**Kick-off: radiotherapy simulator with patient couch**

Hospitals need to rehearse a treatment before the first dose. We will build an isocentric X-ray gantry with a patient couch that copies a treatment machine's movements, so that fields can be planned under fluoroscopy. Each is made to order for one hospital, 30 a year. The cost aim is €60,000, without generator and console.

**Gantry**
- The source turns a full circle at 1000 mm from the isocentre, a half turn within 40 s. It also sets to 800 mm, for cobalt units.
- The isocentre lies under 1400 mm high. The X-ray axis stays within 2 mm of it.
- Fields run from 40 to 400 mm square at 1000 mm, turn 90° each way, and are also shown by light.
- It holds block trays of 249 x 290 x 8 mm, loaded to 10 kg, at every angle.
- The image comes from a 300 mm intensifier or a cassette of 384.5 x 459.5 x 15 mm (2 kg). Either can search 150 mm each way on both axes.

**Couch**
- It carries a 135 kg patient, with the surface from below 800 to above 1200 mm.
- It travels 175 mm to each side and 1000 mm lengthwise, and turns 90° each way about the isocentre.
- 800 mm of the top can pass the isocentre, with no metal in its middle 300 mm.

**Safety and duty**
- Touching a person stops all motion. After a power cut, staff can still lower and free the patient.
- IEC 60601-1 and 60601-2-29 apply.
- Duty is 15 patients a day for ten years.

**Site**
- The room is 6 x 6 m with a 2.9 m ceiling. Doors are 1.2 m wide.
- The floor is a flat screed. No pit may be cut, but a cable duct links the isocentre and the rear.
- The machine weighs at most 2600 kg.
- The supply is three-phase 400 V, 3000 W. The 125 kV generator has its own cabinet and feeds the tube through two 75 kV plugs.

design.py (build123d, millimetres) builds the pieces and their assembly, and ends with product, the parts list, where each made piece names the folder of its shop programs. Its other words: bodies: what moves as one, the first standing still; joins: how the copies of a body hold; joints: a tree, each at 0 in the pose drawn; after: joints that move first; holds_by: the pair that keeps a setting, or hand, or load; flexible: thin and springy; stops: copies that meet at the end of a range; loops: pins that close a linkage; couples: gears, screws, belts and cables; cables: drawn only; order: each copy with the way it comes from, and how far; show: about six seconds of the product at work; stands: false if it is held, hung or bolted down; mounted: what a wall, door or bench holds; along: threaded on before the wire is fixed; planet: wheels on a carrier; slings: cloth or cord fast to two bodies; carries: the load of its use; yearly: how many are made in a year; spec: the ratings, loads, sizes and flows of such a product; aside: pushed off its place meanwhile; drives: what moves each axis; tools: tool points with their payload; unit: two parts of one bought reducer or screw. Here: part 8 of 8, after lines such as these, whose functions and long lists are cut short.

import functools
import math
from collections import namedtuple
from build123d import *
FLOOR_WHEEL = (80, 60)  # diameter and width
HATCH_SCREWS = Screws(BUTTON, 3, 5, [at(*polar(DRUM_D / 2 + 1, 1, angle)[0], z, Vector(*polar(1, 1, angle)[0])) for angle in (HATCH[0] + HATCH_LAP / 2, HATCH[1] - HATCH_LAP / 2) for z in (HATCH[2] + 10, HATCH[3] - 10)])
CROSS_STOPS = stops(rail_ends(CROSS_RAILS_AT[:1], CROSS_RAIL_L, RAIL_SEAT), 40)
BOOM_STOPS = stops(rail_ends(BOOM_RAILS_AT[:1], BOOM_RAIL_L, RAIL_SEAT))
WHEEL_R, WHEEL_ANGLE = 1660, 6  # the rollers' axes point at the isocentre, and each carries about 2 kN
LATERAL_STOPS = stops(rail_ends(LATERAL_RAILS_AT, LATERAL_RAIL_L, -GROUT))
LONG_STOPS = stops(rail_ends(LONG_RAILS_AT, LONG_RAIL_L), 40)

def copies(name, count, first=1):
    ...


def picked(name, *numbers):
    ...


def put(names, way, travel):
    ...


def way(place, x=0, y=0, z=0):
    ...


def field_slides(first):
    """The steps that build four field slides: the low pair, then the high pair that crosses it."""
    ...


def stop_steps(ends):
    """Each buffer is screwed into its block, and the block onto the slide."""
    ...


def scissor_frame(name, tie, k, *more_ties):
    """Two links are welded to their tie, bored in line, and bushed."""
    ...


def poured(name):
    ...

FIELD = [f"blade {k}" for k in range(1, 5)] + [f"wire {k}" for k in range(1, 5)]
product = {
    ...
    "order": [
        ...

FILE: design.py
        {"group": "collimator", "steps": [
            {"put": ["Roof-1"]}, put(["Cable drum-1"], (0, 0, 1), 20), put(copies("Field stop screw", 2, 9), (0, 0, 1), 8), put(["Collimator ring gear-1", "Collimator ring race-1"], (0, 0, 1), 60), put(copies("Countersunk screw M6x20", 8), (0, 0, -1), 22), put(["Lead diaphragm-1"], (0, 0, -1), 20),
            *field_slides(0), put(copies("Collimator post", 4), (0, 0, -1), 30),
            {"group": "wire deck", "steps": [
                {"put": ["Deck-1"]}, *field_slides(4), put(["Stepper driver-1"], (0, 0, 1), 80), put(copies("Socket screw M4x8", 2, 33), (0, 0, 1), 10), put(["Collimator ring-1"], (0, 0, -1), 200),
                put(["Lead lining-1"], (0, 0, 1), 140), put(copies("Lead grommet", 4, 5), (0, 0, 1), 12),
                {"group": "hand ring", "steps": [
                    {"put": ["Hand ring-1"]}, put(copies("Hand post", 4), (0, 0, 1), 50), put(copies("Head switch", 4), (0, 0, 1), 30),
                ]},
                put(["@hand ring"], (0, 0, -1), 60), put(copies("Socket screw M6x16", 4, 21), (0, 0, 1), 22),
            ]},
            {"group": "crosshair", "steps": [
                {"put": ["Crosshair window-1"]}, put(["Cross wires-1"], (0, 0, 1), 10),
            ]},
            put(["@wire deck"], (0, 0, -1), 200), put(copies("Deck screw", 4), (0, 0, -1), 18), put(["@crosshair"], (0, 0, -1), 60), put(copies("Button screw M4x8", 4), (0, 0, -1), 10),
            put(["Distance projector-1"], (0, 0, -1), 80), put(copies("Socket screw M4x8", 2, 35), (0, 0, -1), 10), put(copies("Tray bracket", 2), (0, 0, -1), 80),
            put(copies("Socket screw M5x12", 4, 2), (0, 0, -1), 14), put(["Field readout-1"], (0, -1, 0), 30), put(copies("Tray guide", 2), (0, 0, -1), 40),
            put([*copies("Tray guide screw", 4, 1), "Tray plunger-1"], (1, 0, 0), 24), put([*copies("Tray guide screw", 4, 5), "Tray plunger-2"], (-1, 0, 0), 24),
            put(copies("Head safety edge", 2), (0, 0, -1), 20),
        ]},
        {"group": "mirror", "steps": [
            {"put": ["Mirror frame-1"]}, put(["Mirror-1"], (0, -0.707, -0.707), 20),
        ]},
        put(["@collimator"], (0, 0, -1), 100), put(copies("Head bolt", 8), (0, 0, 1), 37), put(["@mirror"], (0, 0, 1), 150), put(copies("Socket screw M4x12", 2), (0, 0, 1), 14),
        put(["Earth tag-4"], (0, 0, 1), 30), put(["Frame earth screw-2"], (0, 0, 1), 14), put(["Field lamp-1"], (0, 0, 1), 150), put(copies("Socket screw M4x8", 2, 37), (0, 0, 1), 10), put(["Terminal box-2"], (0, 0, 1), 150),
        put(copies("Socket screw M4x8", 2, 3), (0, 0, 1), 10), put(copies("Head pillar", 4), (0, 0, 1), 30), put(["Drum-1"], (0, 0, 1), 200), put(["Rating plate-1"], (0, -1, 0), 100),
        *[put([f"Hatch screw-{k}"], way(place, z=1), 8) for k, place in enumerate(HATCH_SCREWS.places, 1)], put(["Sheet grommet-2"], (0.309, 0.951, 0), 20),
        {"group": "tube", "steps": [
            {"put": ["X-ray tube-1"]}, put(["Tube cap-1"], (1, 0, 0), 30), put(["Tube cap-2"], (-1, 0, 0), 30), put(copies("Tube cap screw", 3, 1), (1, 0, 0), 32),
            put(copies("Tube cap screw", 3, 4), (-1, 0, 0), 32), put(["Tube plate-1"], (0, 0, -1), 50), put(copies("Port screw", 4), (0, 0, -1), 27), put(["Tube plate grommet-1"], (0, 0, 1), 20),
            put(["Port lead-1"], (0, 0, -1), 20),
        ]},
        put(["@tube"], (0, 0, 1), 100), put(copies("Tube plate washer", 4), (0, 0, 1), 10), put(copies("Socket screw M8x25", 4, 59), (0, 0, 1), 27), put(["Cover screw-1"], (0.707, 0.707, 0), 12), put(["Cover screw-2"], (-0.707, 0.707, 0), 12),
        put(["Cover screw-3"], (-0.707, -0.707, 0), 12), put(["Cover screw-4"], (0.707, -0.707, 0), 12),
        {"group": "hood", "steps": [
            {"put": ["Arm hood-1"]}, put(["Hood cheek-1"], (1, 0, 0), 30), put(["Hood cheek-2"], (-1, 0, 0), 30), put(copies("Clinch nut", 2, 3), (-1, 0, 0), 10),
            put(copies("Clinch nut", 2, 5), (1, 0, 0), 10), put(["Sheet grommet-3"], (0, 0.435, 0.9), 20), put(["Sheet grommet-4"], (0, -1, 0), 20),
        ]},
        put(["@hood"], (0, 0, 1), 300), put(copies("Countersunk screw M4x16", 2), (1, 0, 0), 18), put(copies("Countersunk screw M4x16", 2, 3), (-1, 0, 0), 18),
        {"group": "floor ring", "steps": [
            {"put": ["Floor plate-1"]}, put(["Turntable ring gear-1", "Turntable ring race-1"], (0, 0, 1), 60), put(copies("Countersunk screw M10x30", 16, 5), (0, 0, -1), 32), put(copies("Levelling screw", 4), (0, 0, 1), 12),
        ]},
        # the floor plate is levelled and anchored while it lies open, and the couch is built on it
        put(["@floor ring"], (0, 0, 1), 60), put(copies("Turntable flag", 2), (0, 0, 1), 12), put(["Duct socket-2"], (0, 0, 1), 60), put(copies("Socket screw M4x8", 2, 41), (0, 0, 1), 150),
        put(["Grout dam-1"], (0, 0, 1), 20),
        {"group": "couch base", "steps": [
            {"put": ["Bed-1"]}, put(["Disc rim-1"], (0, 0, 1), 60), put(copies("Pivot rib", 2), (0, 0, 1), 50), put(copies("Side rib", 2), (0, 0, 1), 50),
            put(copies("Low track", 2), (0, 0, 1), 50), put(["Thrust wall-1"], (0, 0, 1), 50), put(copies("Hatch lug", 4), (0, 0, -1), 30), put(copies("Thrust gusset", 2), (0, 0, 1), 150),
            put(["Switch lug-1"], (0, 0, 1), 50), put(copies("Skirt lug", 6), (0, 0, 1), 50), put(copies("Bed jack screw", 3), (0, 0, 1), 16), put(["Idler washer-1"], (0, 0, -1), 40),
            {"group": "idler", "steps": [
                {"put": ["Idler-1"]}, put(["Idler bush-1"], (0, 0, -1), 30),
            ]},
            put(["@idler"], (0, 0, -1), 40), put(["Idler stud-1"], (0, 0, -1), 50), put(["Idler screw washer-1"], (0, 0, 1), 20), put(["Socket screw M10x25-2"], (0, 0, 1), 27),
            put(["Turntable switch-1"], (0, 0, 1), 60), put(["Switch nut-5"], (0, 0, 1), 45), put(copies("Roller shim", 4), (0, 0, 1), 20), put(["Floor roller housing-1", "Floor roller-1"], (0, 0, 1), 120),
            put(["Floor roller housing-2", "Floor roller-2"], (0, 0, 1), 120), put(copies("Floor roller screw", 8), (0, 0, 1), 60), put(["Earth tag-3"], (0, 0, 1), 30),
            put(["Frame earth screw-1"], (0, 0, 1), 14),
        ]},
        put(["@couch base"], (0, 0, 1), 80), put(copies("Bed bolt", 16), (0, 0, 1), 200), poured("Bed grout-1"),
        put(["Bed hatch-1"], (0, 0, 1), 40), put(copies("Countersunk screw M6x20", 4, 13), (0, 0, 1), 22), put(["Disc mat-1"], (0, 0, 1), 60),
        {"put": ["Lift support-1", "Lift support race-1"], "path": [[0, 36, 0], [0, 0, 200]]}, put(copies("Lift support screw", 4), (0, 1, 0), 52),
        put(["Lift switch-1"], (0, 1, 0), 60),
        put(["Lift switch-2"], (0, -1, 0), 60), put(copies("Switch nut", 2, 6), (0, -1, 0), 45), put(["Terminal box-3"], (0, 0, 1), 150), put(copies("Socket screw M4x8", 2, 7), (0, 0, 1), 10),
        put(["Lateral rail-3"], (0, 0, 1), 150), put(copies("Socket screw M6x25", 10, 32), (0, 0, 1), 150), put(["Lateral block-6"], (0, 1, 0), 480), put(["Lateral block-5"], (0, 1, 0), 320),
        {"group": "crosshead", "steps": [{"put": ["Crosshead-1"]}, put(["Crosshead shoe-1"], (0, 1, 0), 30), put(["Crosshead shoe-2"], (0, -1, 0), 30)]},
        put(copies("Lateral shim", 2, 5), (0, 0, 1), 20), put(["@crosshead"], (0, 0, 1), 150), put(copies("Socket screw M6x25", 8, 42), (0, 0, 1), 80),
        put(["Lift screw-1", "Lift nut-1", "Lift safety nut-1"], (0, -1, 0), 650), put(copies("Lift nut screw", 4), (0, -1, 0), 72),
        {"put": ["Lift coupling-1"], "path": [[0, 90, 0], [0, 0, 200]]},
        {"group": "turntable drive", "steps": [
            {"put": ["Turntable motor-1", "Turntable motor shaft-1"]}, put(["Turntable pinion-1"], (0, 0, -1), 60), put(["Turntable pinion washer-1"], (0, 0, -1), 20),
            put(["Turntable pinion screw-1"], (0, 0, -1), 22),
        ]},
        put(["@turntable drive"], (0, 0, 1), 150), put(copies("Socket screw M8x25", 4, 67), (0, 0, 1), 27),
        scissor_frame("scissor B", "Inner tie-1", 3), put(["@scissor B"], (0, 0, 1), 400), {"put": ["Low roller-1"], "path": [[40, 0, 0]]}, {"put": ["Low roller-2"], "path": [[-40, 0, 0]]},
        put(["Stub axle-1"], (1, 0, 0), 130), put(["Stub axle-2"], (-1, 0, 0), 130), put(copies("Jack screw", 2, 7), (0, 0, 1), 40),
        scissor_frame("scissor A", "Outer tie-1", 1), put(["@scissor A"], (0, 0, 1), 500), put(copies("Side shim", 2, 1) + copies("Middle shim", 2, 1), (0, 0, 1), 100),
        put(["Axle-1", "Middle axle-1"], (1, 0, 0), 600), poured("Lateral grout-3"),  # the crosshead, on its rollers, has brought the rail into line
        {"group": "lift drive", "steps": [
            {"put": ["Lift motor wall-1"]}, put(copies("Lift motor foot", 2), (0, -1, 0), 30), put(["Lift motor-1", "Lift motor shaft-1"], (0, 1, 0), 60),
            put(copies("Lift motor screw", 4), (0, -1, 0), 32),
        ]},
        {"put": ["@lift drive"], "path": [[0, 0, 108], [0, 700, 0]]}, put(copies("Socket screw M8x25", 4, 75), (0, 0, 1), 27),
        put(copies("Coupling shell", 2), (0, 0, 1), 40), put(copies("Socket screw M8x25", 4, 71), (0, 0, 1), 27),
        scissor_frame("scissor C", "Inner tie-2", 5, "Inner tie-3"), put(["@scissor C"], (0, 0, 1), 500), put(copies("Side shim", 2, 3), (0, 0, 1), 100), put(["Axle-2"], (1, 0, 0), 600),
        scissor_frame("scissor D", "Outer tie-2", 7), put(["@scissor D"], (0, 1, 0), 800), put(copies("Side shim", 2, 5) + copies("Middle shim", 2, 3), (0, 0, 1), 100),
        put(["Axle-3", "Middle axle-2"], (1, 0, 0), 600), put(copies("High track", 2), (0, 0, 1), 150), put(["High roller-1"], (-1, 0, 0), 60), put(["High roller-2"], (1, 0, 0), 60),
        put(["Roller spacer-1"], (0, 0, 1), 100), put(["Axle-4"], (1, 0, 0), 600), put(copies("Head lug", 2), (0, 0, 1), 100), put(["Lug bush-1"], (1, 0, 0), 30), put(["Lug bush-2"], (-1, 0, 0), 30),
        put(copies("Side shim", 2, 7), (0, 0, 1), 100), put(["Axle-5"], (1, 0, 0), 600), put(copies("Axle washer", 12)[::2] + copies("Middle washer", 4)[::2], (1, 0, 0), 15),
        put(copies("Axle washer", 12)[1::2] + copies("Middle washer", 4)[1::2], (-1, 0, 0), 15), put(copies("Axle screw", 16)[::2], (1, 0, 0), 22), put(copies("Axle screw", 16)[1::2], (-1, 0, 0), 22),
        put(["Neck tread-1"], (0, 0, 1), 100), put(["Neck cover-1"], (0, 0, 1), 100), put(copies("Neck screw", 4), (0, 0, 1), 22),
        put(["Skirt right-1"], (1, 0, 0), 400), put(["Skirt left-1"], (-1, 0, 0), 750), put(copies("Skirt screw", 3, 1), (1, 0, 0), 12), put(copies("Skirt screw", 3, 4), (-1, 0, 0), 12),
        put(["Ledge-1"], (0, 0, 1), 850), put(copies("Ledge screw", 6), (0, 0, 1), 14), put(["Lower bellows-1"], (0, 0, 1), 850), put(["Upper bellows-1"], (0, 0, 1), 550),
        put(["Bellows frame-1"], (0, 0, 1), 30), put(["Skirt plate-1"], (-1, 0, 0), 30),
        {"group": "platform", "steps": [
            {"put": ["Platform-1"]}, put(["Platform rim-1"], (0, 0, 1), 60), put(["Platform rim-2"], (0, 0, 1), 60), put(["Large grommet-1"], (0, 0, 1), 20),
            put(copies("Lateral rail", 2) + copies("Lateral block", 4), (0, 0, 1), 60), put(picked("Socket screw M6x25", 9, 10, 11, 16, 17, 18, 19, 20, 21, 26, 27, 28), (0, 0, 1), 50),
            {**put(copies("Socket screw M6x25", 4, 12) + copies("Socket screw M6x25", 4, 22), (0, 0, 1), 50), "aside": {f"Lateral block-{k}": [100 if k % 2 else -100, 0, 0] for k in range(1, 5)}},
            poured("Lateral grout-1"), poured("Lateral grout-2"), *stop_steps(LATERAL_STOPS), put(["Lateral rack-1"], (0, 0, 1), 60), put(copies("Socket screw M6x25", 3, 29), (0, 0, 1), 27),
        ]},
        put(["@platform"], (0, 0, 1), 60), put(copies("Socket screw M10x25", 8, 3), (0, 0, 1), 27), put(copies("Socket screw M4x12", 6, 3), (0, 0, 1), 14),
        {"group": "carriage", "steps": [
            {"put": ["Sled-1"]}, put(["Rear bridge-1", "Front bridge-1"], (0, 0, 1), 30), put(copies("Sled rib", 2), (0, 0, 1), 100), put(copies("Cross rib", 2), (0, 0, 1), 100),
            put(["Lateral motor-1", "Lateral motor shaft-1"], (0, 0, 1), 150), put(copies("Countersunk screw M5x16", 4), (0, 0, -1), 18), put(["Lateral pinion-1"], (0, 0, -1), 60),
            put(["Pinion washer-2"], (0, 0, -1), 20), put(["Button screw M5x12-22"], (0, 0, -1), 14), put(["Top motor-1", "Top motor shaft-1"], (0, 0, -1), 120),
            put(copies("Top motor screw", 4), (0, 0, 1), 22), put(["Top pinion-1"], (0, 0, 1), 60), put(["Pinion washer-3"], (0, 0, 1), 20), put(["Button screw M5x12-23"], (0, 0, 1), 14),
            put(["Pinion guard-1"], (0, 0, 1), 60), put(copies("Pinion guard screw", 2), (0, 0, 1), 50), put(["Large grommet-2"], (0, 0, 1), 20), put(["Terminal box-4"], (0, 0, 1), 100),
            put(copies("Socket screw M4x8", 2, 9), (0, 0, 1), 10), put(copies("Sled pan", 2), (0, 0, -1), 40), put(copies("Countersunk screw M4x10", 10, 9), (0, 0, -1), 40),
        ]},
        put(copies("Lateral shim", 4), (0, 0, 1), 20), put(["@carriage"], (0, 0, 1), 100), put(copies("Socket screw M6x16", 16), (0, 0, 1), 100),
        put(["Sled cover-1"], (0, 0, 1), 60), put(copies("Button screw M4x8", 2, 5), (1, 0, 0), 10), put(copies("Button screw M4x8", 2, 7), (-1, 0, 0), 10),
        {"group": "runners", "steps": [
            {"put": ["Couch top-1"]}, put(copies("Runner", 2), (0, 0, -1), 50), put(copies("Runner screw", 16), (0, 0, -1), 57), put(copies("Top rail", 2), (0, 0, -1), 60),
            put(copies("Socket screw M5x16", 60, 55), (0, 0, -1), 18), put(picked("Top block", 1, 3), (0, 1, 0), 1100), put(picked("Top block", 2, 4), (0, 1, 0), 600),
            *stop_steps(LONG_STOPS), put(["Spine-1"], (0, 0, -1), 80), put(["Top rack-1"], (0, 0, -1), 50), put(copies("Top rack screw", 5), (0, 0, -1), 82),
            put(["End cap-1"], (0, -1, 0), 30), put(copies("Cap screw", 2, 5), (0, -1, 0), 18),
        ]},
        put(["@runners"], (0, 0, 1), 100), {"put": copies("Socket screw M5x16", 4, 131) + copies("Socket screw M5x16", 4, 139), "path": [[0, 0, -18], [0, 150, 0], [0, 0, 10], [600, 0, 0]]},
        {"put": copies("Socket screw M5x16", 4, 135) + copies("Socket screw M5x16", 4, 143), "path": [[0, 0, -18], [0, -220, 0], [0, 0, 10], [600, 0, 0]]},
        {"group": "cowl right", "steps": [
            {"put": ["Cowl right-1"]}, put(copies("Bar spacer", 2, 1), (1, 0, 0), 20), put(["Side bar-1"], (1, 0, 0), 20), put(copies("Side bar screw", 2, 1), (1, 0, 0), 40),
            put(copies("Side bar nut", 2, 1), (-1, 0, 0), 20), put(["Keypad-1", "Keypad bezel-1"], (0.841, 0, 0.542), 20), put(["Bar keeper-1", "Cowl grommet-1"], (1, 0, 0), 20),
        ]},
        put(["@cowl right"], (1, 0, 0), 150),
        {"group": "cowl left", "steps": [
            {"put": ["Cowl left-1"]}, put(copies("Bar spacer", 2, 3), (-1, 0, 0), 20), put(["Side bar-2"], (-1, 0, 0), 20), put(copies("Side bar screw", 2, 3), (-1, 0, 0), 40),
            put(copies("Side bar nut", 2, 3), (1, 0, 0), 20), put(["Keypad-2", "Keypad bezel-2"], (-0.841, 0, 0.542), 20), put(["Bar keeper-2", "Cowl grommet-2"], (-1, 0, 0), 20),
        ]},
        put(["@cowl left"], (-1, 0, 0), 150), put(["Left safety edge-1"], (0, 1, 0), 1250), put(["Right safety edge-1"], (0, 1, 0), 1250),
        put(copies("Cowl screw", 3, 1), (1, 0, 0), 14), put(copies("Cowl screw", 3, 4), (-1, 0, 0), 14), put(["Cowl rear-1"], (0, -1, 0), 30),
        {"group": "cowl front", "steps": [
            {"put": ["Cowl front-1"]}, put([*copies("Stop button", 2), "Lowering button-1"], (0, 1, 0), 60), put(picked("Button nut", 1, 2, 5), (0, -1, 0), 60),
        ]},
        put(["@cowl front"], (0, 1, 0), 80), put(copies("Cover screw", 4, 23), (0, 1, 0), 12), put(copies("Cover screw", 4, 27), (0, -1, 0), 12),
        {"put": ["Notch safety edge-1"], "path": [[0, -60, 0], [0, 0, -100]]}, put(["Notch safety edge-2"], (0, 1, 0), 300),
        {"group": "receptor saddle", "steps": [
            {"put": ["Receptor saddle-1"]}, put(["Cross plate-1"], (0, -1, 0), 50), put(["Cross motor bracket-1"], (0, -1, 0), 50), put(["Cross bearing bracket-1"], (0, -1, 0), 50),
        ]},
        put(["@receptor saddle"], (0, -1, 0), 300), put(copies("Block shim", 4, 5), (0, 1, 0), 140), put(copies("Radial block screw", 8, 17), (1, 0, 0), 22), put(copies("Radial block screw", 8, 25), (-1, 0, 0), 22),
        put(copies("Receptor yoke screw", 4), (0, -1, 0), 42), put(["Saddle grommet-1"], (0, -1, 0), 40), put(copies("Cross rail", 2), (0, -1, 0), 150),
        put(copies("Socket screw M5x16", 20, 17), (0, -1, 0), 60), put(picked("Cross block", 1, 3), (1, 0, 0), 400), put(picked("Cross block", 2, 4), (-1, 0, 0), 400),
        *stop_steps(CROSS_STOPS), put(["Cross terminal box-1"], (0, -1, 0), 150), put(copies("Socket screw M4x8", 2, 5), (0, -1, 0), 10),
        put(["Cross motor-1", "Cross motor shaft-1"], (1, 0, 0), 100), put(copies("Socket screw M5x16", 4, 147), (-1, 0, 0), 18),
        {"group": "cross carriage", "steps": [
            {"put": ["Cross carriage-1"]}, put(copies("Tongue", 2), (0, -1, 0), 50), put(["Cross lug-1", "Chain lug-1"], (0, -1, 0), 100),
        ]},
        put(["@cross carriage"], (0, -1, 0), 150), put(copies("Socket screw M5x16", 16, 115), (0, -1, 0), 100), put(["Cross screw-1", "Cross nut-1"], (-1, 0, 0), 800),
        put(["Small end washer-1"], (1, 0, 0), 20), put(["Button screw M5x12-24"], (1, 0, 0), 14), put(copies("Small nut screw", 4), (-1, 0, 0), 18), put(["Small shim-1"], (-1, 0, 0), 120),
        put(["Cross support-1", "Cross support race-1"], (-1, 0, 0), 120), put(copies("Socket screw M5x16", 4, 155), (-1, 0, 0), 18),
        put(["Chain end-2"], (0, -1, 0), 60), put(copies("Countersunk screw M4x10", 2, 7), (0, 0, -1), 12),
        {"group": "trough", "steps": [
            {"put": ["Cable trough-1"]}, put(copies("Clinch nut", 2, 23), (0, 0, -1), 10), put(["Chain end-1"], (0, 0, 1), 40), put(copies("Countersunk screw M4x10", 2, 5), (0, 0, 1), 12),
        ]},
        put(["@trough"], (0, -1, 0), 80), put(copies("Socket screw M4x8", 2, 45), (-1, 0, 0), 10), put(copies("Socket screw M4x8", 2, 47), (1, 0, 0), 10), put(["Blind-1"], (0, -1, 0), 60),
        put(copies("Cover screw", 4, 5), (0, -1, 0), 12), put(copies("Cross safety edge", 2), (0, -1, 0), 20), put(copies("Box post", 4), (0, -1, 0), 30), put(["Box cover-1"], (0, -1, 0), 150), put(copies("Box cover screw", 4), (0, -1, 0), 14),
        {"group": "receptor arm", "steps": [
            {"put": ["Arm floor-1"]}, put(copies("Arm wall", 2), (0, 0, 1), 50), put(["Root plate-1"], (0, 1, 0), 50), put(["Boom motor bracket-1"], (0, 0, -1), 50),
            put(["Boom bearing bracket-1"], (0, 0, -1), 50), {"put": ["Boom motor-1", "Boom motor shaft-1"], "path": [[0, 10, 0], [0, 0, -200]]}, put(copies("Socket screw M5x16", 4, 151), (0, -1, 0), 18),
            {"group": "boom", "steps": [
                {"put": ["Boom-1"]}, put(["Boom plate-1"], (0, -1, 0), 50), put(["Boom lug-1"], (0, 0, -1), 50), put(["Boom grommet-1"], (-1, 0, 0), 20), put(copies("Boom rail", 2), (0, 0, -1), 120),
                put(copies("Socket screw M5x16", 18, 37), (0, 0, -1), 18), put(picked("Boom block", 1, 3), (0, 1, 0), 450), put(picked("Boom block", 2, 4), (0, 1, 0), 320),
                *stop_steps(BOOM_STOPS),
            ]},
            put(copies("Boom shim", 4), (0, 0, 1), 20), put(["@boom"], (0, 0, 1), 300), put(copies("Socket screw M5x16", 16), (0, 0, -1), 16), put(["Boom screw-1", "Boom nut-1"], (0, -1, 0), 850), put(["Small end washer-2"], (0, 1, 0), 10),
            put(["Button screw M5x12-25"], (0, 1, 0), 14), put(copies("Small nut screw", 4, 5), (0, -1, 0), 18), put(["Small shim-2"], (0, -1, 0), 120),
            put(["Boom support-1", "Boom support race-1"], (0, -1, 0), 120), put(copies("Socket screw M5x16", 4, 159), (0, -1, 0), 18),
        ]},
        put(["@receptor arm"], (0, -1, 0), 100), put(copies("Socket screw M6x25", 8), (0, -1, 0), 1000), put(["Arm lid-1"], (0, 0, 1), 60), put(copies("Cover screw", 8, 9), (0, -0.155, 0.988), 12),
        put(["Arm cover-1"], (1, 0, 0), 20), put(["Arm cover-2"], (-1, 0, 0), 20), put(copies("Button screw M4x8", 5, 25), (1, 0, 0), 10), put(copies("Button screw M4x8", 5, 30), (-1, 0, 0), 10),
        {"put": ["Arm tray-1"], "path": [[0, 0, -110], [500, 0, 0]]}, put(copies("Cover screw", 6, 17), (0, 0, -1), 12), put(["Image intensifier-1"], (0, -1, 0), 100), put(["Foot guard-1"], (0, 0, -1), 70),
        put(picked("Socket screw M8x25", 63, 66), (0, 1, 0), 27), put(picked("Socket screw M8x25", 64, 65), (0, 1, 0), 27),
        {"group": "cassette holder", "steps": [
            {"put": ["Touch guard-1"]}, put(copies("Guard post", 4), (0, 0, -1), 30), put(copies("Guard switch", 4), (0, 0, -1), 30), put(["Cassette plate-1"], (0, 0, -1), 30),
            put(copies("Socket screw M6x16", 4, 17), (0, 0, -1), 18), put(copies("Lead grommet", 4), (0, 0, 1), 10),
        ]},
        put(["@cassette holder"], (0, 0, 1), 60), put(copies("Countersunk screw M6x20", 4, 9), (0, 0, 1), 120), put(["Cassette tray-1"], (0, 0, 1), 100), put(copies("Grid post", 4), (0, 0, 1), 100),
        put(copies("Grid guide", 2), (0, 0, 1), 100), put(["Cassette cover-1"], (0, 0, 1), 60), put(copies("Grid guide screw", 4), (0, 0, 1), 60),
        put(["Grid-1"], (0, 1, 0), 460), put(["Tray plunger-3"], (1, 0, 0), 24),
        # with the gantry complete, the stand is levelled and shifted until its axis meets the turntable's
        poured("Base grout-1"),
        {"group": "right side", "steps": [
            {"put": ["Stand side-1"]}, put(copies("Clinch nut", 4, 7), (0, 1, 0), 10), put(copies("Clinch nut", 4, 19), (0, -1, 0), 10),
        ]},
        put(["@right side"], (1, 0, 0), 200),
        {"group": "left side", "steps": [
            {"put": ["Stand side-2"]}, put(copies("Clinch nut", 4, 11), (0, 1, 0), 10), put(copies("Clinch nut", 4, 15), (0, -1, 0), 10),
        ]},
        put(["@left side"], (-1, 0, 0), 200), put(copies("Button screw M5x12", 6, 9), (1, 0, 0), 14), put(copies("Button screw M5x12", 6, 15), (-1, 0, 0), 14), put(["Front panel-1"], (1, 0, 0), 520),
        put(["Front panel-2"], (-1, 0, 0), 520),
        {"group": "rear panel", "steps": [
            {"put": ["Rear panel-1"]}, put(["Cable gland-1", "Cable entry-2", "Console socket-1", "Video socket-1"], (0, 1, 0), 30), put(["Gland nut-1", *copies("Button nut", 2, 3)], (0, -1, 0), 30),
            put(copies("Entry screw", 4, 5), (0, 1, 0), 22),
            put(copies("Clinch nut", 4, 25), (0, -1, 0), 10), put(["Main switch-1"], (0, -1, 0), 40), put(copies("Button screw M4x8", 4, 35), (0, 1, 0), 10),
            put(["Frame earth screw-3"], (0, 1, 0), 14), put(["Earth tag-5"], (0, -1, 0), 20), put(["Side bar nut-5"], (0, -1, 0), 20),
            {"group": "door", "steps": [
                {"put": ["Door-1"]}, put(copies("Clinch nut", 4, 29), (0, -1, 0), 10), put(["Door lock-1", "Door lock insert-1"], (0, 1, 0), 30), put(["Button nut-6"], (0, -1, 0), 30),
                *[put([f"Door leaf-{k}", f"Frame leaf-{k}"], (0, 1, 0), 20) for k in (1, 2)], put(copies("Countersunk screw M4x16", 4, 9), (0, 1, 0), 18),
            ]},
            put(["@door"], (0, 1, 0), 40), put(copies("Countersunk screw M4x16", 4, 5), (0, 1, 0), 18), put(["Door lock cam-1"], (0, -1, 0), 20), put(["Button screw M5x12-26"], (0, -1, 0), 14),
        ]},
        put(["@rear panel"], (0, 1, 0), 80), put(copies("Button screw M4x8", 8, 9), (0, -1, 0), 10), put(copies("Button screw M4x8", 8, 17), (0, 1, 0), 10), put(["Stand cap-1"], (0, 0, 1), 150),
        put(copies("Cap screw", 4), (0, 0, 1), 18),
    ],
    "show": [
        {"move": {"couch lift": -380}, "seconds": 0.6},
        {"move": {"couch lift": 10}, "seconds": 0.6},
        {"move": {"couch along": 1100, "source": -60, "receptor lift": -40}, "seconds": 0.8},
        {"move": {"collimator": 45, "couch across": 60, "receptor across": 120, "receptor along": 100, **{name: 25 for name in FIELD}}, "seconds": 0.7},
        {"move": {"gantry": 100, "pointer": -100, "receptor across": 0, "receptor along": 0, "couch across": 0}, "seconds": 1.1},
        {"move": {"gantry": -90, "pointer": 90, "collimator": -30}, "seconds": 1.5},
        {"move": {"gantry": 0, "pointer": 0, "collimator": 0}, "seconds": 0.9},
        {"move": {"turntable": 45, "source": -200, "receptor lift": 150, **{f"floor roller {k}": 45 * WHEEL_R / (FLOOR_WHEEL[0] / 2) for k in (1, 2)}}, "seconds": 0.9},
    ],
    "carries": [{"on": ["Couch top-1"], "newtons": 1325}],
    "stands": False,
    "mounted": ["Stand base-1", "Floor plate-1"],  # by floor anchors, which belong to the building
    "spec": {"grams": 2300000, "volts": 400, "watts": 3000},
}
